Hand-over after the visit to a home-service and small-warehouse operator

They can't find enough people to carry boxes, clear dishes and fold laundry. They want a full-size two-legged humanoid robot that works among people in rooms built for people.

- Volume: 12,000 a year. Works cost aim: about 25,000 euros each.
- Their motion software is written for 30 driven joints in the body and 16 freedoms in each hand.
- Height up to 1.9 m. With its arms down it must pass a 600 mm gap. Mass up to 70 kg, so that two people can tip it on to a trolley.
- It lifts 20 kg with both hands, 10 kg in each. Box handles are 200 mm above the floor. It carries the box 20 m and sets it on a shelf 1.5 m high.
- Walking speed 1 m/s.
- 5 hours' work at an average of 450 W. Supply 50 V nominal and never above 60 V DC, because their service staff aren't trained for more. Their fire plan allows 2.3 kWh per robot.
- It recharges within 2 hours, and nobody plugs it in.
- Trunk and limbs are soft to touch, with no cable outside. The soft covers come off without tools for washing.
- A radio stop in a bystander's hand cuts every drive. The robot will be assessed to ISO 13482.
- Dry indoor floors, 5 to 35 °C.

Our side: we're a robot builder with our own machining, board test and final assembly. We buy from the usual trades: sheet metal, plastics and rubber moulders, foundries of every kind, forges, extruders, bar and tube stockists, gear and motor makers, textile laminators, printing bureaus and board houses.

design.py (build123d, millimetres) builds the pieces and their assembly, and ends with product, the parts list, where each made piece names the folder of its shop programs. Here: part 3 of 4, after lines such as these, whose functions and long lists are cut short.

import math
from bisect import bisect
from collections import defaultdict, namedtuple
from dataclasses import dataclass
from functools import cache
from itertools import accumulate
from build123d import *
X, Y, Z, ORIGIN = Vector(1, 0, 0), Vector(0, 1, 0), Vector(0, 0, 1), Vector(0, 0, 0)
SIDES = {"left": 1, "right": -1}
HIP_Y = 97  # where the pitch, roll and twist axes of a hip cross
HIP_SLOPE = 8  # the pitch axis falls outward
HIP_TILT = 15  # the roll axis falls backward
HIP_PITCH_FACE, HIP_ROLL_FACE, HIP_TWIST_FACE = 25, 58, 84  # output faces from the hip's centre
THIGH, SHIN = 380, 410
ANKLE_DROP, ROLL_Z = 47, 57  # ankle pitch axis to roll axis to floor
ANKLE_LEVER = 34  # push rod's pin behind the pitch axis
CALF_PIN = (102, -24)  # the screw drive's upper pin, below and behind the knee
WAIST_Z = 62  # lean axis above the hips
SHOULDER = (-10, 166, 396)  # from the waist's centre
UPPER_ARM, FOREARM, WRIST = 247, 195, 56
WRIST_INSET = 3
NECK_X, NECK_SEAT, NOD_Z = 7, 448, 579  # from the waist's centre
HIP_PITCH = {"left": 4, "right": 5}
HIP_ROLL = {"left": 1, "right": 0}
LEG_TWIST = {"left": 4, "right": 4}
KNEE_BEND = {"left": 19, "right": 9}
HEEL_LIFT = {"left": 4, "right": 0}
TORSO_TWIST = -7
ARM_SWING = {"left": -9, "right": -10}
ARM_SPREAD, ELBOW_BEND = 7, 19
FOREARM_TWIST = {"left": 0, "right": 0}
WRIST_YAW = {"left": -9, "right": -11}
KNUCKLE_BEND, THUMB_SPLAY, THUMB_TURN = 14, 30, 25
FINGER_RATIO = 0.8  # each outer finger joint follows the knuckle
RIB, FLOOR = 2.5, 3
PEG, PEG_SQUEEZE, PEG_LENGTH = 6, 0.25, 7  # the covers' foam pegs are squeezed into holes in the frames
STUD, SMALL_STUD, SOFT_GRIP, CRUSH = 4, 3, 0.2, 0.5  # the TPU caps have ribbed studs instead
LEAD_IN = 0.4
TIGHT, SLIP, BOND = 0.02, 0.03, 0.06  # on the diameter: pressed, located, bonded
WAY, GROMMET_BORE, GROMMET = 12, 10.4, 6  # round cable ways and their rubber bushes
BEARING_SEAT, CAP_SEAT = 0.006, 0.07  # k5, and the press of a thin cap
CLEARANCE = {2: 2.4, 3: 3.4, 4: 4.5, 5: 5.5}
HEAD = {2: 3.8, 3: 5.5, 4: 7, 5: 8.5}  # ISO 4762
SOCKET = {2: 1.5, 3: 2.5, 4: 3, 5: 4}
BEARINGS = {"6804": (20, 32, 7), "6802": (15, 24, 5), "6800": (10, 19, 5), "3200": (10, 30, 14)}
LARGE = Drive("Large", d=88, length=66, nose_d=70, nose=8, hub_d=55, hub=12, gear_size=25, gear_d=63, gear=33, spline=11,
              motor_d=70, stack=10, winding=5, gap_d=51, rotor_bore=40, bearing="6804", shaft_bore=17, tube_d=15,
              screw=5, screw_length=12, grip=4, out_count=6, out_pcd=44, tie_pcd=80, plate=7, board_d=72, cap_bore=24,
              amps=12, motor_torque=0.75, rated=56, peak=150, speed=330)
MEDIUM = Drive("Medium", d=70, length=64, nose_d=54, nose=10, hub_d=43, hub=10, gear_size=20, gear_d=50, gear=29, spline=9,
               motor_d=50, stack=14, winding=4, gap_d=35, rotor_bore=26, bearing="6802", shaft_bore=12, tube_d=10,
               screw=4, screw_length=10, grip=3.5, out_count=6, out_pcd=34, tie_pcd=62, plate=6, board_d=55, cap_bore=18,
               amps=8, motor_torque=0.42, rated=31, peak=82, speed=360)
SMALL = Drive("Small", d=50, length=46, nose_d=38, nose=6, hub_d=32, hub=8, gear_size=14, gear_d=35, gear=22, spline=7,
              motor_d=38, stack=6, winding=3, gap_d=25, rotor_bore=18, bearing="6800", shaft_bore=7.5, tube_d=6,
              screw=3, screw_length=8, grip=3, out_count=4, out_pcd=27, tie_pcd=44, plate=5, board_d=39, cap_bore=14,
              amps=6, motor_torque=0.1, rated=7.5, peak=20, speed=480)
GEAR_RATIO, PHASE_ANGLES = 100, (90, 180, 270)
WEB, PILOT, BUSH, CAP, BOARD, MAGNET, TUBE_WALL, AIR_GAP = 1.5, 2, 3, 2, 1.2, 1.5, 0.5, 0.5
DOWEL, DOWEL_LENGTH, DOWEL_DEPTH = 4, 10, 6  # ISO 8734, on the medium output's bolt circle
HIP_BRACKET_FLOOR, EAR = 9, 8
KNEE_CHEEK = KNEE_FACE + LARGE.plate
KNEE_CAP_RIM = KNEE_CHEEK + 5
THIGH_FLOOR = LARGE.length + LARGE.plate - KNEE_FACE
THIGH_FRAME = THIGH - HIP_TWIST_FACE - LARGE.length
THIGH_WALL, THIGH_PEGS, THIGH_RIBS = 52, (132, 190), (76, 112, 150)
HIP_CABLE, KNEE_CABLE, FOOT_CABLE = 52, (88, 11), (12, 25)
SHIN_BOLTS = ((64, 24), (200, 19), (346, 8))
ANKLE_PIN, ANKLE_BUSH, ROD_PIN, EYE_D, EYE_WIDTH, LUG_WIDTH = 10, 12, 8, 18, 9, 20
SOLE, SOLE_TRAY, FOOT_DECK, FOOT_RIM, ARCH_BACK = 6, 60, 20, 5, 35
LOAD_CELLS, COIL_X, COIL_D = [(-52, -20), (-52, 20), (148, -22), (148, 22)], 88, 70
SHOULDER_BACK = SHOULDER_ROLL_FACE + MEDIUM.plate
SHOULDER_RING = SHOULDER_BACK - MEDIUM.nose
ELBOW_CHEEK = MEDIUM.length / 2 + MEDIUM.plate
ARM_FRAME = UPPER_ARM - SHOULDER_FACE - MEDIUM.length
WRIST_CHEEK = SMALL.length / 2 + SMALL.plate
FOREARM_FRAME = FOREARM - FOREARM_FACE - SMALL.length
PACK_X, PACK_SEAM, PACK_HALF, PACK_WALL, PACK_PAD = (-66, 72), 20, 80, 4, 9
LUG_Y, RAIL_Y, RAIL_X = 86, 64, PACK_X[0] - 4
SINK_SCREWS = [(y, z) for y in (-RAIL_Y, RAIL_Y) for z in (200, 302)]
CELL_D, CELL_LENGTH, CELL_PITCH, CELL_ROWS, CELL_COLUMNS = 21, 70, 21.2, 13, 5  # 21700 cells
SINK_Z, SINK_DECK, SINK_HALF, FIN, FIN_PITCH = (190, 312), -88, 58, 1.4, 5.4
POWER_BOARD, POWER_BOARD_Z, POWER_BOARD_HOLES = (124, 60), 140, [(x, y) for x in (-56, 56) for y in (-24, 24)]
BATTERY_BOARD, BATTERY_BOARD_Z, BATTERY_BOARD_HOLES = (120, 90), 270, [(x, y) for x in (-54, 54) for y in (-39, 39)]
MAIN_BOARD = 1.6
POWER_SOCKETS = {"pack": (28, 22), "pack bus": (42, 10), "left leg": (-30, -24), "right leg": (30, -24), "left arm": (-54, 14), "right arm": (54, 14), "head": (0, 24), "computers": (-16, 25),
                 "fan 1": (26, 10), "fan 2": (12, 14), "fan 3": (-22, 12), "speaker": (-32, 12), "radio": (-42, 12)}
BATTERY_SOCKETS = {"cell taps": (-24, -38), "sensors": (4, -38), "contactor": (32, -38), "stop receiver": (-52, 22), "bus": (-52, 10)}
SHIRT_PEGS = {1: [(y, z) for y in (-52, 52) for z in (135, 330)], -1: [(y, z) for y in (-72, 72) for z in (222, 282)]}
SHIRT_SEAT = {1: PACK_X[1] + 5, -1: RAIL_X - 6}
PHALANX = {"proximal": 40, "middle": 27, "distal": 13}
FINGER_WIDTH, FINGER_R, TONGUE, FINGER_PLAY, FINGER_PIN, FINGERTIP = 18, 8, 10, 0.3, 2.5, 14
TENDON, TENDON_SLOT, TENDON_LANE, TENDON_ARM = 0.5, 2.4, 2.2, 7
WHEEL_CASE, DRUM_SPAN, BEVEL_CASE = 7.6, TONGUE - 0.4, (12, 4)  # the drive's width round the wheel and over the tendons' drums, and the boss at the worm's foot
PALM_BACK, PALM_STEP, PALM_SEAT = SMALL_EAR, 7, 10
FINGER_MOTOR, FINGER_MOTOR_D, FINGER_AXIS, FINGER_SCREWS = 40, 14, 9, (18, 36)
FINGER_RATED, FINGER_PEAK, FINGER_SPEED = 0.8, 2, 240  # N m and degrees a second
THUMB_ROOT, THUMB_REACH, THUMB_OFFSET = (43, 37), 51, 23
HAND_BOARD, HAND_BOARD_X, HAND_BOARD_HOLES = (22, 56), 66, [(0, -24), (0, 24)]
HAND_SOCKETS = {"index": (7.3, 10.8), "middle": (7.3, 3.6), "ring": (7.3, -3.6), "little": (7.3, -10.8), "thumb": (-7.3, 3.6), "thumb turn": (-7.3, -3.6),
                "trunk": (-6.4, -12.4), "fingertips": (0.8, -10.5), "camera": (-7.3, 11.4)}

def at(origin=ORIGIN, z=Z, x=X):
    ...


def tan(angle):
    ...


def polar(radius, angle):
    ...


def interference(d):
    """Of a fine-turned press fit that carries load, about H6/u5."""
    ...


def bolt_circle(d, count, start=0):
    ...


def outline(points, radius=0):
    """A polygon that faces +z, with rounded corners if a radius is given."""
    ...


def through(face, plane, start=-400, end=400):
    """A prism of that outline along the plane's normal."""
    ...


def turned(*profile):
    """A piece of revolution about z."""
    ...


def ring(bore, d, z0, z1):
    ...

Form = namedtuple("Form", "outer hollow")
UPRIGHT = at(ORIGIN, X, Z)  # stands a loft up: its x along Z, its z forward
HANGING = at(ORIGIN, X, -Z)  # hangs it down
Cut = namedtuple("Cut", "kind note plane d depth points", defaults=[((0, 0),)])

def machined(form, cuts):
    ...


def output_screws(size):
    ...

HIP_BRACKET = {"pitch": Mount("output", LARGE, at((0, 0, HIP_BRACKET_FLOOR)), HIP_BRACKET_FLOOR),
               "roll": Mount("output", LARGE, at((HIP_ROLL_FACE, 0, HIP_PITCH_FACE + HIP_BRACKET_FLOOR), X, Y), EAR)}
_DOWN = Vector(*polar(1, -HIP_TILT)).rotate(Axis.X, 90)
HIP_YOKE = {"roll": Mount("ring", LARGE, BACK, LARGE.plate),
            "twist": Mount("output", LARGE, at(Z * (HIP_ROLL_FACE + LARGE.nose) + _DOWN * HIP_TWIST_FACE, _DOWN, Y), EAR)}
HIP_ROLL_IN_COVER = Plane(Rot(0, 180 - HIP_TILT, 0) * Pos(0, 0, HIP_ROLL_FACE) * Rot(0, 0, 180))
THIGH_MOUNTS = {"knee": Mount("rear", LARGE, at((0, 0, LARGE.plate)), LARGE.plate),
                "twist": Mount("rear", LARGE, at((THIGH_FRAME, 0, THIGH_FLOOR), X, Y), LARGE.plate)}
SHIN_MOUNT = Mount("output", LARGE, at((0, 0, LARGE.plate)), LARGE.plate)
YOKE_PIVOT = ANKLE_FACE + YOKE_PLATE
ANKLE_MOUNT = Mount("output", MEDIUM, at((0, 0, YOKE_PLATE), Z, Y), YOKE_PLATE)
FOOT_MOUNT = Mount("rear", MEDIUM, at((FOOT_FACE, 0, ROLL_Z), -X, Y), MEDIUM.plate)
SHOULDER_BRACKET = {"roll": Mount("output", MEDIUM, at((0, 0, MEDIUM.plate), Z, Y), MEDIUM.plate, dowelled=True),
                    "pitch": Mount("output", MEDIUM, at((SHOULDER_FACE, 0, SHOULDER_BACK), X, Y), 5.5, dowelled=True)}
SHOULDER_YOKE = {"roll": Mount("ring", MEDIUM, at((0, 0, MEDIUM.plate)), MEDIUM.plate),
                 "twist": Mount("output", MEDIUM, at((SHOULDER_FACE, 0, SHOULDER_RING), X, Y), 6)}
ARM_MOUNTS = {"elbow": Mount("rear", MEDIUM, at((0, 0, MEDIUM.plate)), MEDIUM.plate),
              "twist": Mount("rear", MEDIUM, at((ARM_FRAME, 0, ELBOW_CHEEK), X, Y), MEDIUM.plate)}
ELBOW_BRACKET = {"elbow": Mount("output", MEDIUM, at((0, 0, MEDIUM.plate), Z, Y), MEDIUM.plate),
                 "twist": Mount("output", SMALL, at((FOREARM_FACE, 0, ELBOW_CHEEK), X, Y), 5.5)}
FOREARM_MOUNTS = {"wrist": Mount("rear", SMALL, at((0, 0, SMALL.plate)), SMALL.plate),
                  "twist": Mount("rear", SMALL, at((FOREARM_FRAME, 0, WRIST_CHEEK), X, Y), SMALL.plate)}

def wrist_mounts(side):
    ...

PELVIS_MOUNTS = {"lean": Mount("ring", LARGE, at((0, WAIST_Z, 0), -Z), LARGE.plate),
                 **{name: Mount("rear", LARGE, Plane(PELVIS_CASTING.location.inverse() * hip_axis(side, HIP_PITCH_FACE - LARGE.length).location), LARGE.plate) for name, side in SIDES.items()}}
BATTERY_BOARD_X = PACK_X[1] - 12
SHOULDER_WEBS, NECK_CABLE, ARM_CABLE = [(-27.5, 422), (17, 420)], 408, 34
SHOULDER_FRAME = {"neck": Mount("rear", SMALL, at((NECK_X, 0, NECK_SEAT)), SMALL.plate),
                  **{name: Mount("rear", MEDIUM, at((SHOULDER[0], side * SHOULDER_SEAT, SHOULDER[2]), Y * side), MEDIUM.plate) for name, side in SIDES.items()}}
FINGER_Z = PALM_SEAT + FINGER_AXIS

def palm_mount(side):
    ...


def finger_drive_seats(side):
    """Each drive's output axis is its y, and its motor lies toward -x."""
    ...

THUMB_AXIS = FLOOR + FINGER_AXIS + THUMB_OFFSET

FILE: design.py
def make_output_ring(size):
    """The crossed roller bearing's inner ring is the output flange."""
    race, depth = -size.hub / 2 - 1, size.hub / 6
    with BuildPart() as flange:
        add(turned((size.pilot, 0), (size.hub_d, 0, LEAD_IN), (size.hub_d, race + depth), (size.hub_d - 1.2 * depth, race), (size.hub_d, race - depth), (size.hub_d, -size.hub), (size.pilot, -size.hub)))
        with Locations(*output_screws(size)):
            Hole(size.screw / 2, size.hub - 1)
        if size is MEDIUM:
            with Locations((0, -size.out_pcd / 2)):
                Hole((DOWEL - TIGHT) / 2, DOWEL_DEPTH)
    return flange.part


def make_bearing_case(size):
    """Its outer ring, with the rollers drawn as one ring, and the case round the flexspline."""
    race, depth, bore, back = -size.hub / 2 - 1, size.hub / 6, size.hub_d + 0.2, size.spline - size.gear
    with BuildPart() as case:
        add(turned((bore + 3, -1), (size.nose_d - SLIP, -1, LEAD_IN), (size.nose_d - SLIP, -size.nose), (size.d, -size.nose, LEAD_IN), (size.d, back, LEAD_IN),
                   (size.gear_d + 4, back), (size.gear_d + 4, -size.hub), (bore, -size.hub), (bore, race - depth), (bore - 1.2 * depth, race), (bore, race + depth), (bore, -3), (bore + 3, -3)))
        with PolarLocations(size.tie_pcd / 2, 4, 45):
            Hole(size.tie_hole / 2, size.length)
    return case.part


def make_lip_seal(size):
    return turned((size.hub_d + 0.04, -1.2), (size.hub_d + 3.2, -1.2), (size.hub_d + 3.2, -3), (size.hub_d + 1.6, -3))


def make_circular_spline(size):
    front, back = size.spline - size.gear, -size.gear
    with BuildPart() as spline:
        add(turned((size.gear_d + 0.4, front), (size.d, front, LEAD_IN), (size.d, back, LEAD_IN), (size.spigot_d, back), (size.spigot_d, back + WEB + 0.2), (size.gear_d + 0.4, back + WEB + 0.2)))
        with PolarLocations(size.tie_pcd / 2, 4, 45):
            Hole(size.tie_hole / 2, size.length)
    return spline.part


def make_flexspline(size):
    top, mouth = -size.hub, 2.2 - size.gear
    return turned((size.pilot - 3, top), (size.hub_d - 4, top), (size.hub_d - 4, top - 0.8), (size.gear_d, top - 0.8, 1), (size.gear_d, mouth), (size.gear_d - 1.4, mouth),
                  (size.gear_d - 1.4, top - 1.5, 0.7), (size.pilot - 3, top - 1.5))


def make_wave_generator(size):
    bore, hub, rim = size.shaft_d - interference(size.shaft_d), size.shaft_d + 2.6, size.gear_d - 1.8
    front, back = -BUSH - size.bearing_width, size.bearing_width - size.gear
    return turned((bore, front), (hub, front), (hub, back + 3), (rim, back + 3, 0.6), (rim, 2.4 - size.gear, 0.6), (size.pilot + 6, 2.4 - size.gear),
                  (size.pilot + 6, back + 0.8), (hub, back + 0.8), (hub, back), (bore, back))


def make_stator(size):
    """Stack and end windings."""
    top, low = size.stack_z, size.stack_z - size.stack
    outer, inner, end = size.motor_d - 4.5, size.gap_d + 2, size.winding
    return turned((size.gap_d, top), (inner, top), (inner, top + end, 1), (outer, top + end, 1), (outer, top), (size.motor_d, top), (size.motor_d, low), (outer, low),
                  (outer, low - end, 1), (inner, low - end, 1), (inner, low), (size.gap_d, low))


def make_rotor(size):
    return ring(size.rotor_bore, size.gap_d - 2 * AIR_GAP, size.stack_z - size.stack, size.stack_z)


def make_motor_encoder_ring(size):
    return ring(size.rotor_bore, size.rotor_bore + 6, size.board_z + 2, size.board_z + 2 + MAGNET)


def make_output_encoder_ring(size):
    return ring(size.tube_d + BOND, min(size.tube_d + 12, size.rotor_bore - 5), size.board_z + 2, size.board_z + 2 + MAGNET)


def inverter_sizes(size):
    return size.tube_d + 1, size.board_d - 0.2


def make_inverter_board(size):
    return ring(*inverter_sizes(size), 0, BOARD)


def make_bearing_ring(name, outer):
    bore, d, width = BEARINGS[name]
    middle = bore + 0.32 * (d - bore)
    return ring(middle + 0.1, d, 0, width) if outer else ring(bore, middle, 0, width)


# ================================================================ the ankle's screw drive
# Along z from its upper pin. The motor is the medium drive's.
EYE_NECK, ROD_NECK, EYE_THREAD = 11, 21, 9
SCREW_CAP = (EYE_NECK, 17, 22)  # boss, flange, joint
SCREW_CASE_D, SCREW_CASE_PCD = 64, 57
SCREW_STACK, SCREW_BEARING, SCREW_CASE_END = 52, 63, 150
BALL_SCREW_D, BALL_SCREW_LEAD, BALL_SCREW_END, NUT_D, NUT = 12, 2, 166, 20, (106, 132)
ROD_D, ROD_SHANK, ROD_SHOULDER, ROD_BORE_END, GUIDE_D, GUIDE = 25, 18, 205, 198, 28, 15
ROD_END = round(math.hypot(SHIN - CALF_PIN[0], ANKLE_LEVER + CALF_PIN[1])) - ROD_NECK
KEEPER, KEEPER_PCD, SCREW_STROKE = 2, 39, 50
NUT_THREAD, NUT_NOSE = 18, NUT[1] - 8  # M18 x 1, as the nut is sold
_BEARING_END = SCREW_BEARING + BEARINGS["3200"][2]
SCREW_CASE_PROFILE = [(MEDIUM.motor_d + BOND, SCREW_CAP[2], LEAD_IN), (SCREW_CASE_D, SCREW_CAP[2], LEAD_IN), (SCREW_CASE_D, SCREW_BEARING + 2, 3), (42, SCREW_BEARING + 9), (36, _BEARING_END + 4),
                      (33, _BEARING_END + 8), (33, SCREW_CASE_END, LEAD_IN), (GUIDE_D, SCREW_CASE_END, LEAD_IN), (GUIDE_D, SCREW_CASE_END - GUIDE), (26, SCREW_CASE_END - GUIDE),
                      (26, _BEARING_END), (30, _BEARING_END), (30, SCREW_BEARING, LEAD_IN), (MEDIUM.motor_d - 3, SCREW_BEARING), (MEDIUM.motor_d - 3, SCREW_STACK), (MEDIUM.motor_d + BOND, SCREW_STACK)]
SCREW_CASE_CUTS = [Cut("jig tap", "screws of the cap", at((0, 0, SCREW_CAP[2]), -Z), 3, 8, bolt_circle(SCREW_CASE_PCD, 4, 45)),
                   Cut("jig tap", "screws that keep the bearing", at((0, 0, SCREW_BEARING), -Z), 3, 6, bolt_circle(KEEPER_PCD, 4))]
SCREW_CAP_PROFILE = [(0, SCREW_CAP[0]), (18, SCREW_CAP[0]), (40, SCREW_CAP[1]), (SCREW_CASE_D, SCREW_CAP[1], LEAD_IN), (SCREW_CASE_D, SCREW_CAP[2]), (MEDIUM.motor_d, SCREW_CAP[2]),
                     (MEDIUM.motor_d, SCREW_CAP[2] + 7, LEAD_IN), (SMALL.board_d, SCREW_CAP[2] + 7), (SMALL.board_d, SCREW_CAP[2] + 5.5), (SMALL.board_d - 2.4, SCREW_CAP[2] + 5.5),
                     (SMALL.board_d - 2.4, SCREW_CAP[2] - 1), (0, SCREW_CAP[2] - 1)]
SCREW_CAP_CUTS = [Cut("jig tap", "thread of the eye", at((0, 0, SCREW_CAP[0]), -Z), 8, 13), Cut("jig", "screws", at((0, 0, SCREW_CAP[1]), -Z), CLEARANCE[3], 6, bolt_circle(SCREW_CASE_PCD, 4, 45)),
                  Cut("jig", "cable way", at((0, 0, SCREW_CAP[2] - 1)), 5, 10, ((-14, 0),))]
ROTOR_HUB_PROFILE = [(8, SCREW_STACK - 12, LEAD_IN), (20, SCREW_STACK - 12), (20, SCREW_STACK - 19.5), (MEDIUM.rotor_bore - SLIP, SCREW_STACK - 19.5, LEAD_IN), (MEDIUM.rotor_bore - SLIP, SCREW_STACK),
                     (MEDIUM.rotor_bore + 1.5, SCREW_STACK), (MEDIUM.rotor_bore + 1.5, SCREW_STACK + 1.5), (15, SCREW_STACK + 1.5), (15, SCREW_BEARING), (8, SCREW_BEARING, LEAD_IN)]
PUSH_ROD_PROFILE = [(NUT_D + BOND, NUT[0], LEAD_IN), (ROD_D - BOND, NUT[0], LEAD_IN), (ROD_D - BOND, ROD_SHOULDER), (ROD_SHANK, ROD_SHOULDER + 8), (ROD_SHANK, ROD_END - 32), (12, ROD_END - 16), (11, ROD_END),
                    (0, ROD_END), (0, ROD_BORE_END), (13, ROD_BORE_END), (13, NUT[1] + 10), (NUT_THREAD - 1, NUT[1] + 10), (NUT_THREAD - 1, NUT_NOSE), (NUT_D + BOND, NUT_NOSE)]
PUSH_ROD_CUTS = [Cut("jig tap", "thread of the eye", at((0, 0, ROD_END)), 8, 12), Cut("jig tap", "thread of the ball nut", at((0, 0, NUT_NOSE), -Z), NUT_THREAD, 10)]
KEEPER_PROFILE = [(26, 0), (46, 0), (46, KEEPER), (26, KEEPER)]
KEEPER_CUTS = [Cut("jig", "screws", at((0, 0, KEEPER)), CLEARANCE[3], KEEPER + 1, bolt_circle(KEEPER_PCD, 4))]


def make_screw_drive_case():
    return machined(Form(turned(*SCREW_CASE_PROFILE), None), SCREW_CASE_CUTS)


def make_screw_drive_cap():
    return machined(Form(turned(*SCREW_CAP_PROFILE), None), SCREW_CAP_CUTS)


def make_rotor_hub():
    return turned(*ROTOR_HUB_PROFILE)


def make_push_rod():
    return machined(Form(turned(*PUSH_ROD_PROFILE), None), PUSH_ROD_CUTS)


def make_bearing_keeper():
    """Holds the outer ring of the screw's bearing against the push of a heel strike."""
    return machined(Form(turned(*KEEPER_PROFILE), None), KEEPER_CUTS)


def make_ball_nut():
    bore = BALL_SCREW_D + BOND
    return turned((bore, NUT[0]), (NUT_D, NUT[0]), (NUT_D, NUT_NOSE), (NUT_THREAD, NUT_NOSE), (NUT_THREAD, NUT[1], 0.6), (bore, NUT[1]))


def make_ball_screw():
    top = SCREW_STACK - 18
    return turned((0, top), (8, top, 0.6), (8, SCREW_STACK - 11), (8 + TIGHT, SCREW_STACK - 11), (8 + TIGHT, SCREW_BEARING + 0.5), (10 + BEARING_SEAT, SCREW_BEARING + 0.5), (10 + BEARING_SEAT, _BEARING_END),
                  (14, _BEARING_END), (14, _BEARING_END + 3), (BALL_SCREW_D, _BEARING_END + 3), (BALL_SCREW_D, BALL_SCREW_END, 1), (0, BALL_SCREW_END))


def make_eye(neck):
    """An eye bolt M8 to DIN 444, its hole along y."""
    with BuildPart() as eye:
        with BuildSketch(Plane.XZ):
            Circle(EYE_D / 2)
            Rectangle(10, neck, align=(Align.CENTER, Align.MIN))
            Circle((ROD_PIN + BOND) / 2, mode=Mode.SUBTRACT)
        extrude(amount=EYE_WIDTH / 2, both=True)
        with BuildSketch(Plane.XY.offset(neck)):
            Circle(4)
        extrude(amount=EYE_THREAD)
    return eye.part


# ================================================================ standard parts, boards and bought units
def make_screw(d, length):
    with BuildPart() as screw:
        Cylinder(HEAD[d] / 2, d, align=(Align.CENTER, Align.CENTER, Align.MIN))
        Cylinder(d / 2, length, align=(Align.CENTER, Align.CENTER, Align.MAX))
        with BuildSketch(Plane.XY.offset(d)):
            RegularPolygon(SOCKET[d] / 2, 6, major_radius=False)
        extrude(amount=-0.55 * d, mode=Mode.SUBTRACT)
    return screw.part


def make_tapping_screw():
    return turned((0, 2.4), (5.5, 2.4, 1), (5.5, 0), (2.9, 0), (2.9, -10.7), (0.6, -13), (0, -13))


def make_thin_nut():
    with BuildPart() as nut:
        with BuildSketch():
            RegularPolygon(6.5, 6, major_radius=False)
            Circle(4, mode=Mode.SUBTRACT)
        extrude(amount=4)
    return nut.part


def make_grommet():
    return turned((GROMMET_BORE, 1), (WAY + 3, 1), (WAY + 3, 0), (WAY + SOFT_GRIP, 0), (WAY + SOFT_GRIP, -GROMMET, LEAD_IN), (GROMMET_BORE, -GROMMET))


def make_pin(d, length):
    return turned((0, 0), (d, 0, d / 10), (d, length, d / 10), (0, length))


def board(length, width, holes, hole, thickness):
    with BuildPart() as laminate:
        with BuildSketch():
            Rectangle(length, width)
            with Locations(*holes):
                Circle(hole / 2, mode=Mode.SUBTRACT)
        extrude(amount=thickness)
    return laminate.part


def make_power_board():
    return board(*POWER_BOARD, POWER_BOARD_HOLES, 3.2, MAIN_BOARD)


def make_battery_board():
    return board(*BATTERY_BOARD, BATTERY_BOARD_HOLES, 3.2, MAIN_BOARD)


def make_cell_block():
    """126 cells, two end to end across the torso, between three holders that carry the busbars"""
    rise = CELL_PITCH * math.sqrt(0.75)
    cells = [((column + 0.5 + row % 2 / 2) * CELL_PITCH + 0.5, (row - CELL_ROWS // 2) * rise) for row in range(CELL_ROWS) for column in range(CELL_COLUMNS)][1:-1]
    with BuildPart() as pack:
        with BuildSketch(Plane.XZ):
            with Locations(*cells):
                Circle(CELL_D / 2)
        extrude(amount=CELL_LENGTH + 1, both=True)
        with Locations(*[(0, y, 0) for y in (-CELL_LENGTH - 2, 0, CELL_LENGTH + 2)]):
            Box((CELL_COLUMNS + 0.5) * CELL_PITCH + 1, 2, (CELL_ROWS - 1) * rise + CELL_PITCH + 1, align=(Align.MIN, Align.CENTER, Align.CENTER))
    return pack.part


def sink_outline():
    """A hat whose fins stand in the duct between it and the pack; in the torso's frame"""
    foot, deck, wall = RAIL_X, SINK_DECK, 3
    fins = [point for y in (k * FIN_PITCH for k in range(-9, 10)) for point in ((deck + wall, y - FIN / 2), (foot + 1, y - FIN / 2), (foot + 1, y + FIN / 2), (deck + wall, y + FIN / 2))]
    half = [(deck + wall, SINK_HALF - wall), (foot, SINK_HALF - wall), (foot, PACK_HALF), (foot - 6, PACK_HALF), (foot - 6, SINK_HALF), (deck, SINK_HALF)]
    return [*half, *[(x, -y) for x, y in half[::-1]], *fins]


COMPUTER_Z, COMPUTER_SCREW = (221, 281), 40.5
_SINK_FOOT = at((SHIRT_SEAT[-1], 0, 0), -X, -Y)
HEAT_SINK_CUTS = [Cut("jig", "screws to the pack", _SINK_FOOT, CLEARANCE[3], 7, SINK_SCREWS), Cut("jig", "holes for the shirt's pegs", _SINK_FOOT, PEG, 7, SHIRT_PEGS[-1]),
                  Cut("jig tap", "screws of the computers", at((SINK_DECK, 0, 0), -X, -Y), 3, 4, [(way * COMPUTER_SCREW, z) for way in (-1, 1) for z in COMPUTER_Z])]


def make_heat_sink():
    return machined(Form(through(outline(sink_outline()), Plane.XY, *SINK_Z), None), HEAT_SINK_CUTS)


def make_unit(length, width, height, holes=(), flange=2):
    """A boxed module, with lugs if it is screwed down."""
    with BuildPart() as unit:
        with BuildSketch():
            RectangleRounded(length, width, min(length, width) / 10)
        extrude(amount=height)
        if holes:
            with BuildSketch():
                SlotCenterPoint((0, 0), holes[0], 8)
                with Locations(*holes):
                    Circle(CLEARANCE[3] / 2, mode=Mode.SUBTRACT)
            extrude(amount=flange)
    return unit.part


def make_camera(side, lens, height):
    with BuildPart() as camera:
        Box(side, side, 4, align=(Align.CENTER, Align.CENTER, Align.MIN))
        Cylinder(lens / 2, height, align=(Align.CENTER, Align.CENTER, Align.MIN))
    return camera.part


def make_fan(side, depth):
    with BuildPart() as fan:
        with BuildSketch():
            RectangleRounded(side, side, 3)
            Circle(side / 2 - 1.5, mode=Mode.SUBTRACT)
            Circle(side / 4)
            with PolarLocations(0.36 * side, 7):
                Rectangle(0.28 * side, side / 12, rotation=20)
        extrude(amount=depth)
    return fan.part


def turn(axis, angle):
    return Location(ORIGIN, axis, angle)

def leg_frames(pelvis, name):
    side = SIDES[name]
    hip = pelvis * Pos(0, side * HIP_Y, 0) * turn(X, -side * HIP_SLOPE) * turn(-Y, HIP_PITCH[name])
    yoke = hip * turn(-Y, HIP_TILT) * turn(X, side * (HIP_SLOPE + HIP_ROLL[name])) * turn(Y, HIP_TILT)
    thigh = yoke * turn(Z, side * LEG_TWIST[name])
    shin = thigh * Pos(0, 0, -THIGH) * turn(Y, KNEE_BEND[name])
    axes = Plane(shin)  # the ankle keeps the sole level
    pitch, roll = math.degrees(math.atan2(axes.x_dir.Z, axes.z_dir.Z)) + HEEL_LIFT[name], -math.degrees(math.asin(axes.y_dir.Z))
    ankle = shin * Pos(0, 0, -SHIN) * turn(Y, pitch)
    foot = ankle * Pos(0, 0, -ANKLE_DROP) * turn(X, roll) * Pos(0, 0, -ROLL_Z)
    return dict(hip=hip, yoke=yoke, thigh=thigh, shin=shin, ankle=ankle, foot=foot, pitch=pitch, roll=roll)


def arm_frames(name):
    """Y is outward on both arms, so that they share their pieces."""
    side = SIDES[name]
    x, y, z = SHOULDER
    arm = TORSO * Pos(x, side * y, z) * turn(-Y, ARM_SWING[name]) * turn(Z, 90 - 90 * side) * turn(X, ARM_SPREAD)
    elbow = arm * Pos(0, 0, -UPPER_ARM) * turn(-Y, side * ELBOW_BEND)
    forearm = elbow * turn(Z, side * FOREARM_TWIST[name])
    wrist = forearm * Pos(0, 0, -FOREARM)
    hand = wrist * Pos(0, -WRIST_INSET, -WRIST) * turn(X, WRIST_YAW[name])
    return dict(shoulder=arm * turn(-X, ARM_SPREAD), arm=arm, elbow=elbow, forearm=forearm, wrist=wrist, hand=hand)


PELVIS = Pos(0, 0, -min(leg_frames(Location(), name)["foot"].position.Z for name in SIDES)) * turn(Z, 180)
WAIST = PELVIS * Pos(0, 0, WAIST_Z)
TORSO = WAIST * turn(Z, TORSO_TWIST)
HEAD_FRAME = TORSO * Pos(NECK_X, 0, NOD_Z)


# ================================================================ where each copy goes, what holds it, and in which order
PLACES, BODIES = defaultdict(list), defaultdict(list)
JOINS, JOINTS, COUPLES, LOOPS, DRIVES, SLINGS, CABLES, TOOLS, ORDER = ([] for _ in range(9))
FITTED, SPLICES = {}, {}  # joint: its drive, and where that joins the harness
Fitted = namedtuple("Fitted", "size frame case_body output_body")
HANG, FLIP, ABOUT = HANGING.location, Rot(180, 0, 0), Rot(0, 0, 180)


def point(frame, *p):
    return [round(v, 4) for v in (frame * Pos(*p)).position]


def way(frame, direction):
    return [round(v, 6) for v in (frame * Pos(direction)).position - frame.position]


def place(piece, on, frame):
    PLACES[piece].append(frame)
    BODIES[on].append(name := f"{piece}-{len(PLACES[piece])}")
    return name


def put(steps, names, frame, direction, travel):
    steps.append({"put": names, "from": way(frame, direction), "travel": travel})


def fit(steps, piece, on, frame, direction=Z, travel=60, **joins):
    """Places a copy, brings it in from that direction of its own frame, and joins it: glue=other, press=other."""
    name = place(piece, on, frame)
    if steps:
        put(steps, [name], frame, direction, travel)
    else:
        steps.append({"put": [name]})
    JOINS.extend([name, other, how] for how, others in joins.items() for other in ([others] if isinstance(others, str) else others))
    return name


def bring(steps, name, group, frame, direction, travel):
    ORDER.append({"group": name, "steps": group})
    put(steps, ["@" + name], frame, direction, travel)


def screws(steps, d, length, on, frame, points, well=1):
    """Their heads bear on the frame's z = 0."""
    put(steps, [place(f"Screw M{d}x{length}", on, frame * Pos(x, y)) for x, y in points], frame, Z, length + well)


def pin(steps, d, length, on, frame, seats):
    """A dowel pin along the frame's z, pressed in until it is centred."""
    fit(steps, f"Dowel pin {d}x{length}", on, frame * Pos(0, 0, -length / 2), Z, 1.1 * length, press=seats)


def grommet(steps, where, plane, frame):
    fit(steps, "Grommet", where.body, where.frame * plane.location, Z, GROMMET + 2, press=frame)


def bearing(steps, name, frame, direction, travel, outer, inner):
    """outer, inner: the body of each ring and the copy that seats it."""
    rings = [place(f"Bearing {name} {part} ring", on, frame) for part, (on, _) in (("outer", outer), ("inner", inner))]
    put(steps, rings, frame, direction, travel)
    JOINS.extend([ring_, seat, "press"] for ring_, (_, seat) in zip(rings, (outer, inner)))


def hinge(name, on, moves, frame, axis, limits=None, posed=0):
    JOINTS.append({"name": name, "type": "hinge", "on": on, "moves": moves, "at": point(frame, 0, 0, 0), "axis": way(frame, axis),
                   **({"range": [round(limit - posed, 1) for limit in limits]} if limits else {})})


Link = namedtuple("Link", "body frame")  # a frame casting in its place


def fit_drive(steps, joint, case, case_mount, output, output_mount, parent, axis, limits, posed=0):
    """Builds a rotary drive aside, bolts it to the link that carries its case, and lists its joint. axis: (frame, direction)."""
    size, rotor = case_mount.size, joint + " rotor"
    frame = case.frame * case_mount.plane.location * (Pos(0, 0, size.length) if case_mount.kind == "rear" else FLIP * Pos(0, 0, size.nose))
    turning = output.frame * output_mount.plane.location * FLIP
    assert (frame.position - turning.position).length < 0.01, joint
    part, group = lambda name: f"{size.name} {name}", []
    housing = fit(group, part("housing"), case.body, frame)
    shaft = place(part("rotor shaft"), rotor, frame)
    bearing(group, size.bearing, frame * Pos(0, 0, -size.gear), Z, 15, (case.body, housing), (rotor, shaft))
    stator = fit(group, part("stator"), case.body, frame, -Z, 40, glue=housing)
    put(group, [shaft], frame, -Z, size.length + 5)
    magnets = fit(group, part("rotor"), rotor, frame, -Z, 40, glue=shaft)
    fit(group, part("motor encoder ring"), rotor, frame, -Z, 20, glue=shaft)
    generator = fit(group, part("wave generator"), rotor, frame, Z, size.gear + 5, press=shaft)
    # The wave generator comes loose, so an anvil in the empty flexspline backs the output flange while bearing, bush and dowel are pressed into it.
    gear = [place(part(name), on, where) for name, on, where in (
        ("crossed roller inner ring", output.body, turning), ("flexspline", output.body, turning),
        ("circular spline", case.body, frame), ("crossed roller outer ring", case.body, frame), ("lip seal", case.body, frame))]
    (flange, flexspline, spline, *_), reducer = gear, [{"put": gear}]
    bearing(reducer, size.bearing, frame * Pos(0, 0, -BUSH - size.bearing_width), Z, 15, (output.body, flange), (rotor, shaft))
    bush = fit(reducer, part("pilot bush"), output.body, turning, Z, 10, press=flange)
    if output_mount.dowelled:
        fit(reducer, f"Dowel pin {DOWEL}x{DOWEL_LENGTH}", output.body, turning * Pos(0, -size.out_pcd / 2, -DOWEL_DEPTH), Z, DOWEL_LENGTH, press=flange)
    bring(group, joint + " reducer", reducer, frame, Z, size.gear + 5)
    JOINS.append([spline, housing, "press"])
    tube = fit(group, part("wire tube"), output.body, turning, Z, size.length, glue=bush)
    fit(group, part("output encoder ring"), output.body, turning, -Z, 20, glue=tube)
    fit(group, part("inverter board"), case.body, frame * Pos(0, 0, size.board_z) * FLIP, Z, 15, glue=housing)
    fit(group, part("end cap"), case.body, frame, -Z, 15, press=housing)
    rear = case_mount.kind == "rear"
    bring(steps, joint + " drive", group, frame, Z if rear else -Z, 90)
    screws(steps, size.screw, size.tie_length, case.body, frame * (Pos(0, 0, -size.nose) if rear else Pos(0, 0, -size.length) * FLIP), bolt_circle(size.tie_pcd, 4, 45))
    direction = Vector(way(*axis))
    hinge(joint, parent.body, (output if parent is case else case).body, Pos(frame.position), direction, limits, posed)
    hinge(rotor, case.body, rotor, Pos(frame.position), direction)
    COUPLES.append({"follows": rotor, "drive": joint, "ratio": -GEAR_RATIO if parent is case else GEAR_RATIO, "between": [generator, flexspline], "unit": True})
    DRIVES.append({"joint": joint, "by": [stator, magnets], "rated": size.rated, "peak": size.peak, "speed": size.speed, "brake": False})
    FITTED[joint] = Fitted(size, frame, case.body, output.body)


def bolt_output(steps, link, mount, well=1):
    size = mount.size
    screws(steps, size.screw, size.screw_length, link.body, link.frame * mount.plane.location * FLIP * Pos(0, 0, size.grip), output_screws(size), well)


def link(on, frame, origin=ORIGIN, z=Z, x=X):
    return Link(on, frame * at(origin, z, x).location)


# ---------------------------------------------------------------- cables
# A trunk is two loose ETFE power cores and a CAN pair in a braided sleeve, tied to the frame beside each joint; it is drawn as one round cable without its ties and plugs
PACK_LEAD, LEG_TRUNK, ARM_TRUNK, BRANCH = 4.5, 5, 3.6, 3  # AWG 10, 14, 18 and 20
LEAD, WIRE, FLEX = 1.8, 1, 0.3
POLES = [(0.6, "red rubber"), (-0.6, "black rubber")]
MEDIUM_PASS = MEDIUM.d / 2 + 2.5  # between a drive and the next flange


def spot(where, *p):
    return [where.body, point(where.frame, *p[:3]), way(where.frame, Vector(p[3]).normalized())]


def splice(joint, direction, aside=0):
    """Where a drive's tap leaves the trunk, just behind the inverter."""
    size, frame, case_body, _ = FITTED[joint]
    across = Vector(way(WAIST, Y)) * aside
    here = spot(Link(case_body, Pos(across) * frame), 0, 0, size.socket_z, direction)
    SPLICES.setdefault(joint, here)
    return here


def through_drive(joint, forward=True):
    """From the end cap through the wire tube to the output, or back."""
    _, frame, _, output_body = FITTED[joint]
    direction = Z if forward else -Z
    return [splice(joint, direction), spot(Link(output_body, frame), 0, 0, -4, direction)][::1 if forward else -1]


def cable(d, *points, finish="black rubber"):
    CABLES.append({"d": d, "finish": finish, "through": list(points)})


def trunk(d, *points):
    """A limb's harness of four cores, length by length from one splice to the next."""
    ends = [k for k, here in enumerate(points) if k in (0, len(points) - 1) or here in SPLICES.values()]
    for first, last in zip(ends, ends[1:]):
        cable(d, *points[first:last + 1])


def drive_leads(joint):
    """The four-core tap from the trunk to the inverter's socket, and the phase leads from the inverter to the windings."""
    size, frame, case_body, _ = FITTED[joint]
    case = Link(case_body, frame)
    plug = spot(case, size.socket_r - BRANCH, 0, size.socket_z, X)
    cable(BRANCH, SPLICES[joint][:2] + plug[2:], plug, spot(case, size.socket_r, 0, size.board_z - BOARD, X + Z))
    for angle in PHASE_ANGLES:
        cable(LEAD, *(spot(case, *polar(size.coil_r, angle), size.board_z + z, Z) for z in (0, 1)), finish="copper")


# ---------------------------------------------------------------- legs
def fit_screw_drive(steps, name, frames):
    joint, shin, ankle = f"{name} ankle pitch", f"{name} shin", f"{name} ankle"
    case, rod, rotor = f"{name} screw case", f"{name} push rod", f"{name} screw rotor"
    top, low = (frames["shin"] * Pos(CALF_PIN[1], 0, -CALF_PIN[0])).position, (frames["ankle"] * Pos(-ANKLE_LEVER, 0, 0)).position
    frame = at(top, low - top, Plane(frames["shin"]).y_dir.cross(low - top)).location
    stroke = (low - top).length - ROD_END - ROD_NECK
    out, group = frame * Pos(0, 0, stroke), []
    housing = fit(group, "Screw drive case", case, frame)
    spindle, nut = place("Ball screw", rotor, frame), place("Ball nut", rod, out)
    bearing(group, "3200", frame * Pos(0, 0, SCREW_BEARING), -Z, 60, (case, housing), (rotor, spindle))
    fit(group, "Bearing keeper", case, frame * Pos(0, 0, SCREW_BEARING - KEEPER), -Z, 50)
    screws(group, 3, 6, case, frame * Pos(0, 0, SCREW_BEARING - KEEPER) * FLIP, bolt_circle(KEEPER_PCD, 4))
    fit(group, "Guide bush", case, frame, Z, 30, press=housing)
    put(group, [spindle, nut], frame, Z, 130)
    fit(group, "Push rod", rod, out, Z, 100)
    fit(group, "Long eye bolt", rod, out * Pos(0, 0, ROD_END + ROD_NECK) * FLIP, -Z, 20)
    hub = fit(group, "Rotor hub", rotor, frame, -Z, 50, press=spindle)
    fit(group, "Thin nut M8", rotor, frame * Pos(0, 0, SCREW_STACK - 16), -Z, 30)
    motor = frame * Pos(0, 0, SCREW_STACK - MEDIUM.stack_z)
    stator, magnets = fit(group, "Medium stator", case, motor, -Z, 45, glue=housing), fit(group, "Medium rotor", rotor, motor, -Z, 45, glue=hub)
    fit(group, "Medium motor encoder ring", rotor, motor * Pos(0, 0, -2), -Z, 30, glue=hub)
    lid, card = [], frame * Pos(0, 0, SCREW_CAP[2] + 5.5 + BOARD) * ABOUT * FLIP
    cap = fit(lid, "Screw drive cap", case, frame)
    fit(lid, "Small inverter board", case, card, -Z, 10, glue=cap)
    for angle in PHASE_ANGLES:
        cable(LEAD, spot(Link(case, card), *polar(SMALL.coil_r, angle), 0, -Z), spot(Link(case, motor * ABOUT), *polar(MEDIUM.coil_r, -angle), MEDIUM.board_z + 1, Z), finish="copper")
    fit(lid, "Eye bolt", case, frame, -Z, 20)
    bring(group, f"{name} screw drive lid", lid, frame, -Z, 20)
    screws(group, 3, 12, case, frame * Pos(0, 0, SCREW_CAP[1]) * FLIP, bolt_circle(SCREW_CASE_PCD, 4, 45))
    bring(steps, f"{name} screw drive", group, frames["shin"], -Y, 80)
    hinge(joint, shin, ankle, frames["ankle"], Y, (-45, 45), frames["pitch"])
    hinge(f"{name} screw swing", shin, case, frame, Y)
    JOINTS.append({"name": rod, "type": "slide", "on": case, "moves": rod, "at": point(frame, 0, 0, SCREW_CASE_END - GUIDE / 2), "axis": way(frame, Z), "range": [round(end * SCREW_STROKE / 2 - stroke, 1) for end in (-1, 1)]})
    hinge(rotor, case, rotor, frame * Pos(0, 0, SCREW_BEARING + 7), Z)
    LOOPS.append({"between": [rod, ankle], "at": point(Pos(low), 0, 0, 0), "axis": way(frame, Y)})
    COUPLES.append({"follows": rotor, "drive": rod, "ratio": -360 / BALL_SCREW_LEAD, "between": [spindle, nut], "unit": True})
    DRIVES.append({"joint": joint, "by": [stator, magnets], "rated": 40, "peak": 115, "speed": 300, "brake": False})
    return Link(case, frame)


def build_leg(steps, name, pelvis):
    side, f = SIDES[name], leg_frames(PELVIS, name)
    back = Vector(*polar(1, 180 + HIP_TILT)).rotate(Axis.X, 90)
    hip = link(f"{name} hip", f["hip"], Y * (side * (HIP_PITCH_FACE + HIP_BRACKET_FLOOR)), Y * -side, back)
    yoke = link(f"{name} hip yoke", f["yoke"], back * (HIP_ROLL_FACE + LARGE.nose), -back, back.cross(Y))
    thigh = link(f"{name} thigh", f["thigh"], (0, -THIGH_FLOOR, -THIGH), Y, Z)
    shin, other = (link(f"{name} shin", f["shin"], Y * (s * KNEE_CHEEK), Y * -s, -Z) for s in (1, -1))
    ankle = link(f"{name} ankle", f["ankle"], (-YOKE_PIVOT, 0, -ANKLE_DROP), X, Z)
    foot = Link(f"{name} foot", f["foot"])

    shoe = []
    deck = fit(shoe, "Foot frame", *foot)
    grommet(shoe, foot, at((*FOOT_CABLE, FOOT_DECK)), deck)
    fit_drive(shoe, f"{name} ankle roll", foot, FOOT_MOUNT, ankle, ANKLE_MOUNT, ankle, (f["ankle"], X), (-25, 25), f["roll"])
    lug = fit(shoe, "Ankle yoke", *ankle, -Z, 70)
    bolt_output(shoe, ankle, ANKLE_MOUNT)
    fit(shoe, "Ankle bush", ankle.body, f["ankle"] * Rot(90, 0, 0), Z, 25, press=lug)
    fit(shoe, "Charging coil", foot.body, foot.frame * Pos(COIL_X, 0, FOOT_DECK - FLOOR) * FLIP, Z, 20, glue=deck)
    for x, y in LOAD_CELLS:
        fit(shoe, "Load cell", foot.body, foot.frame * Pos(x, y, FOOT_DECK - FLOOR) * FLIP, Z, 20, glue=deck)
    fit(shoe, "Foot arch", foot.body, foot.frame * Plane.XZ.location, Y, 70, glue=deck)

    leg = []
    bone = fit(leg, "Thigh frame", *thigh)
    grommet(leg, thigh, at(KNEE_CABLE, -Z), bone)
    fit_drive(leg, f"{name} leg twist", thigh, THIGH_MOUNTS["twist"], yoke, HIP_YOKE["twist"], yoke, (f["yoke"], Z * side), (-90, 90), LEG_TWIST[name])
    fit_drive(leg, f"{name} knee", thigh, THIGH_MOUNTS["knee"], shin, SHIN_MOUNT, thigh, (f["thigh"], Y), (0, 140), KNEE_BEND[name])
    stub = fit(leg, "Knee stub", thigh.body, thigh.frame * FLIP, Z, 15, press=bone)
    halves = [fit(leg, "Shin drive half", *shin, -Z, 60)]
    bolt_output(leg, shin, SHIN_MOUNT)
    screw_case = fit_screw_drive(leg, name, f)
    halves.append(fit(leg, "Shin bearing half", *other, -Z, 60))
    screws(leg, 4, 20, shin.body, shin.frame * Pos(0, 0, KNEE_CHEEK - 12) * FLIP, [(x, -y) for x, y in SHIN_BOLTS])
    bearing(leg, LARGE.bearing, other.frame, -Z, 15, (shin.body, halves[1]), (thigh.body, stub))
    pin(leg, ROD_PIN, 80, shin.body, shin.frame * Pos(*CALF_PIN, KNEE_CHEEK), halves)
    boot = fit(leg, "Ankle boot", shin.body, f["shin"] * FLIP, Z, 100)
    upper = fit(leg, "Shoe", *foot, -Z, 70)
    bring(leg, f"{name} foot", shoe, f["ankle"], -Z, 110)
    pin(leg, ANKLE_PIN, 45, shin.body, f["ankle"] * Rot(90, 0, 0), halves)
    pin(leg, ROD_PIN, 26, ankle.body, f["ankle"] * Pos(-ANKLE_LEVER, 0, 0) * Rot(90, 0, 0), lug)
    for step in leg[-2:]:  # the shoe is drawn up the shin while the pins go in
        step["aside"] = {upper: way(f["shin"], Z * 100)}
    fit(leg, "Sole", *foot, -Z, 60, glue=[deck, upper])
    grommet(leg, yoke, at((HIP_CABLE, 0), -Z), fit(leg, "Hip yoke", *yoke, -_DOWN, 30))
    bolt_output(leg, yoke, HIP_YOKE["twist"])
    fit_drive(leg, f"{name} hip roll", yoke, HIP_YOKE["roll"], hip, HIP_BRACKET["roll"], hip, (f["hip"], back * -side), (-20, 45), HIP_ROLL[name])
    tie_bolts = leg[-1]["put"][::-side][:2]
    bracket = fit(leg, "Hip bracket", *hip, -X, 20)
    bolt_output(leg, hip, HIP_BRACKET["roll"], 90)
    for s, half, frame in zip((1, -1), (shin, other), halves):
        fit(leg, "Shin cap", shin.body, half.frame * FLIP, Z, 15, press=frame)
        fit(leg, "Knee cap", thigh.body, f["thigh"] * at((0, s * KNEE_CAP_RIM, -THIGH), Y * s, Z).location, Z, 30, press=bone)

    fit_drive(steps, f"{name} hip pitch", pelvis, PELVIS_MOUNTS[name], hip, HIP_BRACKET["pitch"], pelvis, (f["hip"], -Y), (-35, 150), HIP_PITCH[name])
    bring(steps, f"{name} leg", leg, hip.frame, -Z, 90)
    bolt_output(steps, hip, HIP_BRACKET["pitch"])
    fit(steps, "Hip cap", hip.body, hip.frame * Pos(0, 0, HIP_BRACKET_FLOOR) * FLIP, Z, 20, press=bracket)

    def dress(steps):
        seat = fit(steps, f"{name.title()} seat cover", yoke.body, f["yoke"] * HANG, HIP_ROLL_IN_COVER.z_dir, 150, press=tie_bolts)
        fit(steps, "Hip front cover", yoke.body, f["yoke"] * HANG, Z, 70, glue=seat)
        fit(steps, "Shin cover", shin.body, f["shin"] * HANG, Z, 90, press=halves[0], glue=boot)
        fit(steps, "Thigh front cover", thigh.body, f["thigh"] * HANG, Z, 90, press=bone)
        backs = [fit(steps, "Thigh back cover", thigh.body, f["thigh"] * HANG, -Z, 90, press=bone), fit(steps, "Calf cover", shin.body, f["shin"] * HANG, -Z, 90, press=halves[1])]
        SLINGS.append([fit(steps, f"{name.title()} knee gusset", shin.body, f["thigh"] * HANG * Pos(THIGH, 0, 0), -Z, 90, glue=backs), thigh.body, shin.body])

    fork = spot(shin, 52, 0, 5, (1, 0, 1))
    trunk(LEG_TRUNK, *spine_run(name),
          *through_drive(f"{name} hip pitch"), spot(hip, 16, 0, -7, X), spot(hip, 52, 0, 12, Z), spot(hip, 52, 0, 20, Z),
          *through_drive(f"{name} hip roll", False), spot(yoke, 14, 0, -63, X), spot(yoke, 38, 0, -62.5, X), spot(yoke, 48, 0, -52, Z), spot(yoke, 52, 0, 6, Z),
          *through_drive(f"{name} leg twist", False), spot(thigh, THIGH_FRAME - 12, 0, THIGH_FLOOR, -X), spot(thigh, 150, 6, THIGH_WALL + 4, -X), spot(thigh, 112, KNEE_CABLE[1], THIGH_WALL + 4, -X),
          spot(thigh, *KNEE_CABLE, 6, -Z), spot(thigh, 62, KNEE_CABLE[1], -11, (-1, 0, -0.15)), spot(thigh, 16, 0, -14, -X),
          *through_drive(f"{name} knee"), spot(shin, 15, 0, -6, X), fork)
    cable(BRANCH, fork, spot(shin, 84, -8, KNEE_CHEEK - 4, (1, 0, 0.4)), spot(screw_case, -14, 0, SCREW_CAP[2] + 5.5, Z))
    cable(LEG_TRUNK, fork, spot(shin, 84, -4, KNEE_CHEEK - 6, X), spot(shin, 130, 6, 20, X), spot(shin, 190, 2, 24, X), spot(shin, 270, -13, 30, X), spot(shin, 345, -16, 34, X),
          spot(shin, 385, 10, KNEE_CHEEK, (1, 1, 0)), spot(foot, 35.5, 0, 88, -Z), spot(foot, 35.5, 0, 68, -Z), splice(f"{name} ankle roll", Z))
    cable(LEG_TRUNK, spot(foot, 35.5, 2, 86, Y), spot(foot, 35.5, 30, 62, -Z), spot(foot, 27, 36.5, 43, (-1, 0, -1)), spot(foot, 14, 29, 30, (0, -0.6, -1)), spot(foot, *FOOT_CABLE, 14, -Z), spot(foot, 28, 19, 10.5, (1, -0.3, 0)), spot(foot, COIL_X - COIL_D / 2, 0, 11, X))
    for (x, right), (_, left) in zip(LOAD_CELLS[::2], LOAD_CELLS[1::2]):
        ahead = X * math.copysign(1, x)
        run = [spot(foot, 32, 24, 12, X), spot(foot, COIL_X, COIL_D / 2 + 3, 12, X), spot(foot, 128, 24, 12, X)] if x > 0 else [spot(foot, -30, 20, 12, -X)]
        cable(WIRE, spot(foot, *FOOT_CABLE, 14, ahead), *run, spot(foot, x - 6 * ahead.X, left, 14, ahead))
        cable(WIRE, spot(foot, x, left - 6, 14, -Y), spot(foot, x, right + 6, 14, -Y))
    return dress


# ---------------------------------------------------------------- hands and arms
def fit_finger_drive(steps, joint, on, frame, bend):
    motor, wheel = place("Finger motor", on, frame), place("Finger worm wheel", joint, frame * turn(-Y, bend))
    put(steps, [motor, wheel], frame, Z, 40)
    screws(steps, 2, 6, on, frame * Pos(0, 0, -FINGER_AXIS - FLOOR) * FLIP, [(-x, 0) for x in FINGER_SCREWS])
    DRIVES.append({"joint": joint, "by": [motor, wheel], "rated": FINGER_RATED, "peak": FINGER_PEAK, "speed": FINGER_SPEED, "brake": True})


def tendons(root, middle, length, tip, ratio, on_drive):
    """A crossed pair, anchored in one link and laid round both joints of the next to the post of the third, which then follows at the ratio of the two radii.
    Each wraps further than its joint turns, so that it never lifts off. On a drive they lie to either side of the worm wheel, and close in along their lanes."""
    near = ratio * TENDON_ARM
    cross = math.degrees(math.asin((near + TENDON_ARM) / length))
    drum = (WHEEL_CASE + TENDON) / 2 + 0.05
    anchor, aside, guides = (WHEEL_CASE / 2, drum, [(FINGER_R, drum, 0), (length - FINGER_R - 2.6, 1, -0.2)]) if on_drive else (0.9, 0.9, [(FINGER_R + 2, TENDON_LANE, 0)])
    for s in (1, -1):
        def wrap(on, x, y, radius, angle, sense):
            (dx, dz), (tx, tz) = polar(radius, s * angle), polar(1, s * (angle + 90 * sense))
            return spot(on, x + dx, s * y, dz, (tx, 0, tz))
        cable(TENDON, spot(root, -near - 0.6, s * anchor, -s * near, Z * s), wrap(root, 0, aside, near, 168, -1), wrap(middle, 0, aside, near, 90 - cross, -1),
              *(spot(middle, x, s * y, s * (near / math.cos(math.radians(cross)) - x * tan(cross)), (1, s * inward, -s * tan(cross))) for x, y, inward in guides),
              wrap(middle, length, 0.3, TENDON_ARM, -90 - cross, 1), wrap(tip, 0, 0.3, TENDON_ARM, -32, 1), spot(tip, FINGER_R + 0.6, s * 0.3, s * 0.5, (1, 0, s * 1.6)), finish="steel")


def build_finger(steps, name, on, frame, links, pin_side, splay=0):
    """A drive, and the three links that it curls. Gives the run of the fingertip's flex lead."""
    fit_finger_drive(steps, f"{name} 1", on, frame, KNUCKLE_BEND - splay)
    chain = []
    for k, kind in enumerate(links, 1):
        moves, share, start = f"{name} {k}", *((1, -splay) if k == 1 else (FINGER_RATIO, 0))
        root, bend = Link(on, frame), start + KNUCKLE_BEND * share
        hinge(moves, on, moves, frame, -Y, (start, start + 90 * share), bend)
        if chain:
            fit(steps, "Tendon sheave", on, frame * Rot(90, 0, 0) * Pos(0, 0, 0.15 - TENDON_SLOT / 2), X, 20)
        frame *= turn(-Y, bend)
        copy = fit(steps, f"{kind.title()} link", moves, frame, X if chain else Z, 20)
        pin(steps, FINGER_PIN, FINGER_WIDTH, moves, frame * Rot(90 * pin_side, 0, 0), copy)
        if chain:
            COUPLES.append({"follows": moves, "drive": f"{name} 1", "ratio": FINGER_RATIO, "cable": True})
            tendons(*chain[-1], Link(moves, frame), FINGER_RATIO if k == 2 else 1, k == 2)
        if kind == "proximal":
            fit(steps, "Finger pad", moves, frame * Pos(0, 0, FINGER_R), Z, 10, glue=copy)
        chain.append((root, Link(moves, frame), PHALANX[kind]))
        on, frame = moves, frame * Pos(PHALANX[kind], 0, 0)
    fit(steps, "Tactile sensor", on, frame * Pos(3.8, 0, 2.5), Z, 10, glue=copy)
    fit(steps, "Fingertip", on, frame * UPRIGHT.location, Z, 15, glue=copy)
    flank, tip = pin_side * (FINGER_WIDTH / 2 + 0.4), Link(on, frame)
    return [spot(tip, 0.4, pin_side * 3.5, 3.1, Y * pin_side), spot(tip, 0.4, flank - pin_side * 0.4, 3.1, Y * pin_side), spot(tip, -2, flank, 3, -X),
            *(spot(segment, 0, flank, 2, -X) for _, segment, _ in chain[::-1])]


def hand_socket(palm, name, side=1):
    x, y = HAND_SOCKETS[name]
    return spot(palm, HAND_BOARD_X + x, side * y, PALM_SEAT + 2 + BOARD, -Z)


def build_thumb(steps, name, palm, side):
    joint, group = f"{name} thumb turn", []
    root = palm.frame * finger_drive_seats(side)["thumb"].location
    frame = root * turn(-Y, THUMB_TURN) * at((THUMB_AXIS, 0, 0), -X, Y * -side).location
    base = fit(group, "Thumb base", joint, frame)
    drive = Link(joint, frame * Pos(THUMB_REACH, 0, FLOOR + FINGER_AXIS))
    flex = build_finger(group, f"{name} thumb", *drive, ["middle", "middle", "distal"], side, THUMB_SPLAY)
    cable(FLEX, *flex, spot(drive, -8, side * 8, 7, (-1, -side * 0.5, 0.3)), spot(drive, -16, 0, FINGER_MOTOR_D / 2, (0, -side, -0.5)))
    cable(WIRE, spot(drive, 3 - FINGER_MOTOR, 0, FINGER_MOTOR_D / 2, Z), spot(palm, THUMB_ROOT[0] + 12, side * 30, FINGER_Z + 4, Y * -side), hand_socket(palm, "thumb", side))
    cable(WIRE, spot(Link(palm.body, root), 3 - FINGER_MOTOR, -side * FINGER_MOTOR_D / 2, 0, Y * -side), hand_socket(palm, "thumb turn", side))
    fit_finger_drive(steps, joint, palm.body, root, THUMB_TURN + 90)
    bring(steps, f"{name} thumb", group, frame, -Z, 30)
    pin(steps, FINGER_PIN, FINGER_WIDTH, joint, root * Rot(-90 * side, 0, 0), base)
    hinge(joint, palm.body, joint, root, -Y, (0, 90), THUMB_TURN)


def build_hand(name, palm):
    side, steps = SIDES[name], []
    frame = fit(steps, f"{name.title()} palm frame", *palm)
    for finger in ("middle", "index", "ring", "little"):
        drive, flank = Link(palm.body, palm.frame * finger_drive_seats(side)[finger].location), -side if finger == "index" else side
        flex = build_finger(steps, f"{name} {finger}", *drive, PHALANX, flank)
        cable(FLEX, *flex, spot(drive, -FINGER_MOTOR, flank * 8, 4, -X), hand_socket(palm, "fingertips"))
        cable(WIRE, spot(drive, -FINGER_MOTOR, 0, 0, -X), hand_socket(palm, finger, side))
    build_thumb(steps, name, palm, side)
    deck = palm.frame * Pos(HAND_BOARD_X, 0, PALM_SEAT + 2)
    card = fit(steps, "Hand board", palm.body, deck, Z, 30)
    screws(steps, 2, 6, palm.body, deck * Pos(0, 0, BOARD), HAND_BOARD_HOLES)
    fit(steps, "Palm camera", palm.body, deck * Pos(0, 0, BOARD), Z, 30, glue=card)
    cable(WIRE, spot(Link(palm.body, deck), -2, 4.5, BOARD + 3, (0, 1, 1)), hand_socket(palm, "camera"))
    middle = palm.frame * Pos(0, 0, PALM_BACK)
    back = fit(steps, f"{name.title()} hand back", palm.body, middle, -Z, 30, press=frame)
    fit(steps, f"{name.title()} palm pad", palm.body, middle, Z, 30, glue=back)
    TOOLS.append({"on": frame, "at": point(palm.frame, 80, 0, 38), "payload_kg": 10})
    return steps


def build_arm(steps, name, torso):
    side, f = SIDES[name], arm_frames(name)
    shoulder = link(f"{name} shoulder", f["shoulder"], X * SHOULDER_BACK, -X, -Y)
    yoke = link(f"{name} shoulder yoke", f["arm"], X * SHOULDER_RING, -X, -Z)
    upper = link(f"{name} upper arm", f["arm"], (0, -ELBOW_CHEEK, -UPPER_ARM), Y, Z)
    elbow = link(f"{name} elbow", f["elbow"], Y * ELBOW_CHEEK, -Y, -Z)
    forearm = link(f"{name} forearm", f["wrist"], -Y * WRIST_CHEEK, Y, Z)
    wrist = link(f"{name} wrist", f["wrist"], Y * WRIST_CHEEK, -Y, -Z)
    palm = link(f"{name} palm", f["hand"], Y * PALM_BACK, -Y, -Z)

    lower = []
    radius = fit(lower, "Forearm frame", *forearm)
    fit_drive(lower, f"{name} forearm twist", forearm, FOREARM_MOUNTS["twist"], elbow, ELBOW_BRACKET["twist"], elbow, (f["elbow"], Z * side), (-150, 150), FOREARM_TWIST[name])
    fit_drive(lower, f"{name} wrist pitch", forearm, FOREARM_MOUNTS["wrist"], wrist, wrist_mounts(side)["pitch"], forearm, (f["wrist"], Y * -side), (-70, 70))
    strap = fit(lower, f"{name.title()} wrist yoke", *wrist, -Z, 60)
    bolt_output(lower, wrist, wrist_mounts(side)["pitch"])
    fit_drive(lower, f"{name} wrist yaw", wrist, wrist_mounts(side)["yaw"], palm, palm_mount(side), wrist, (f["wrist"], X), (-40, 40), WRIST_YAW[name])
    bring(lower, f"{name} hand", build_hand(name, palm), palm.frame, Y * side, 80)
    bolt_output(lower, palm, palm_mount(side))
    bracket = fit(lower, "Elbow bracket", *elbow, -X, 20)
    bolt_output(lower, elbow, ELBOW_BRACKET["twist"])
    for where, frame in ((forearm, radius), (wrist, strap)):
        fit(lower, "Wrist cap", where.body, where.frame * FLIP * Pos(0, 0, 0.5), Z, 15, press=frame)

    arm = []
    bone = fit(arm, "Upper arm frame", *upper)
    fit_drive(arm, f"{name} arm twist", upper, ARM_MOUNTS["twist"], yoke, SHOULDER_YOKE["twist"], yoke, (f["arm"], Z * side), (-120, 120))
    fit_drive(arm, f"{name} elbow", upper, ARM_MOUNTS["elbow"], elbow, ELBOW_BRACKET["elbow"], upper, (f["arm"], Y * -side), (0, 135), ELBOW_BEND)
    bring(arm, f"{name} forearm", lower, elbow.frame, -Z, 80)
    bolt_output(arm, elbow, ELBOW_BRACKET["elbow"])
    collar = fit(arm, "Shoulder yoke", *yoke, -X, 20)
    bolt_output(arm, yoke, SHOULDER_YOKE["twist"])
    fit_drive(arm, f"{name} shoulder roll", yoke, SHOULDER_YOKE["roll"], shoulder, SHOULDER_BRACKET["roll"], shoulder, (f["arm"], X), (-10, 140), ARM_SPREAD)
    for where, frame in ((upper, bone), (elbow, bracket)):
        fit(arm, "Elbow cap", where.body, where.frame * FLIP * Pos(0, 0, 1), Z, 15, press=frame)

    fit_drive(steps, f"{name} shoulder pitch", torso, SHOULDER_FRAME[name], shoulder, SHOULDER_BRACKET["pitch"], torso, (TORSO, -Y), (-60, 170), ARM_SWING[name])
    hanger = fit(steps, "Shoulder bracket", *shoulder, -X, 20)
    bolt_output(steps, shoulder, SHOULDER_BRACKET["pitch"])
    bring(steps, f"{name} arm", arm, shoulder.frame, Z, 80)
    bolt_output(steps, shoulder, SHOULDER_BRACKET["roll"])

    def dress(steps):
        for half, knit, facing in ((Location(), "A", side), (ABOUT, "B", -side)):
            fit(steps, "Forearm cover", forearm.body, f["forearm"] * half * HANG, Z, 60, press=radius)
            crook = fit(steps, "Elbow gusset" if facing > 0 else "Elbow cover", elbow.body, f["elbow"] * half * HANG, Z, 60, press=bracket)
            sleeve = fit(steps, "Sleeve", upper.body, f["arm"] * half * HANG, Z, 60, press=bone)
            SLINGS.append([fit(steps, f"Shoulder knit {knit}", yoke.body, f["arm"] * half * HANG, Z, 80, glue=[collar, hanger]), yoke.body, shoulder.body])
            if facing > 0:
                JOINS.append([crook, sleeve, "glue"])
                SLINGS.append([crook, elbow.body, upper.body])

    trunk(ARM_TRUNK, power_socket(f"{name} arm"), spot(torso, -84, side * 61, 185, Z), spot(torso, -84, side * 61, 312, Z),
          spot(torso, -30, side * ARM_CABLE, SHOULDER[2], X),
          *through_drive(f"{name} shoulder pitch"), spot(shoulder, MEDIUM_PASS, 0, 30, -Z), spot(shoulder, MEDIUM_PASS, 0, 8, -Z), spot(shoulder, 18, 0, -3, -X),
          *through_drive(f"{name} shoulder roll", False), spot(yoke, 12, 0, 65, X), spot(yoke, 30, 0, 64.5, X), spot(yoke, MEDIUM_PASS, 0, 56, -Z), spot(yoke, MEDIUM_PASS, 0, 42, -Z),
          *through_drive(f"{name} arm twist", False), spot(upper, ARM_FRAME - 10, 0, ELBOW_CHEEK, -X), spot(upper, 84, 0, 32, (-1, 0, -0.3)), spot(upper, 48, 0, 3, (-1, 0, -1)), spot(upper, 20, 0, -4, -X),
          *through_drive(f"{name} elbow"), spot(elbow, 18, 0, -4, X), spot(elbow, MEDIUM_PASS, 0, 8, Z), spot(elbow, MEDIUM_PASS, 0, 28, Z),
          *through_drive(f"{name} forearm twist", False), spot(forearm, FOREARM_FRAME - 8, 0, WRIST_CHEEK, -X), spot(forearm, 64, 0, 33, -X), spot(forearm, 35, 0, 8, (-1, 0, -1)), spot(forearm, 14, 0, 0, -X),
          *through_drive(f"{name} wrist pitch"), spot(wrist, 12, 0, -1, X), spot(wrist, 22, 0, -0.5, X), spot(wrist, 27, 0, 5, Z), spot(wrist, 27, 0, 8, Z), spot(wrist, 27.5, -side * 24, 28, Y * -side), spot(wrist, 44, -side * 31, WRIST_CHEEK + WRIST_INSET, X),
          *through_drive(f"{name} wrist yaw"), spot(palm, 10, side * 33, PALM_BACK + 5, (1, 0, 0.6)), spot(palm, 24, side * 26, 31, (0.6, -side, 0)), spot(palm, 36, side * 12, 29, X), spot(palm, 51, side * 6 - 6, 28.5, (1, -0.5, 0)), hand_socket(palm, "trunk"))
    return dress


# ---------------------------------------------------------------- trunk and head
def power_socket(name, direction=-X, along=0):
    x, y = POWER_SOCKETS[name]
    return spot(Link("torso", TORSO), PACK_X[0] - 5 - MAIN_BOARD, -x - along, POWER_BOARD_Z + y, direction)


def battery_socket(name):
    x, y = BATTERY_SOCKETS[name]
    return spot(Link("torso", TORSO), BATTERY_BOARD_X, x, BATTERY_BOARD_Z + y, X)


def round_the_pack(torso, z):
    """Out of the lid's right flank and back along the case."""
    return [spot(torso, BATTERY_BOARD_X + 1, -64, z, -Y), spot(torso, BATTERY_BOARD_X, -78, z, (-0.1, -1, 0)), spot(torso, 42, -93, z, -X), spot(torso, -24, -88, z, -X)]
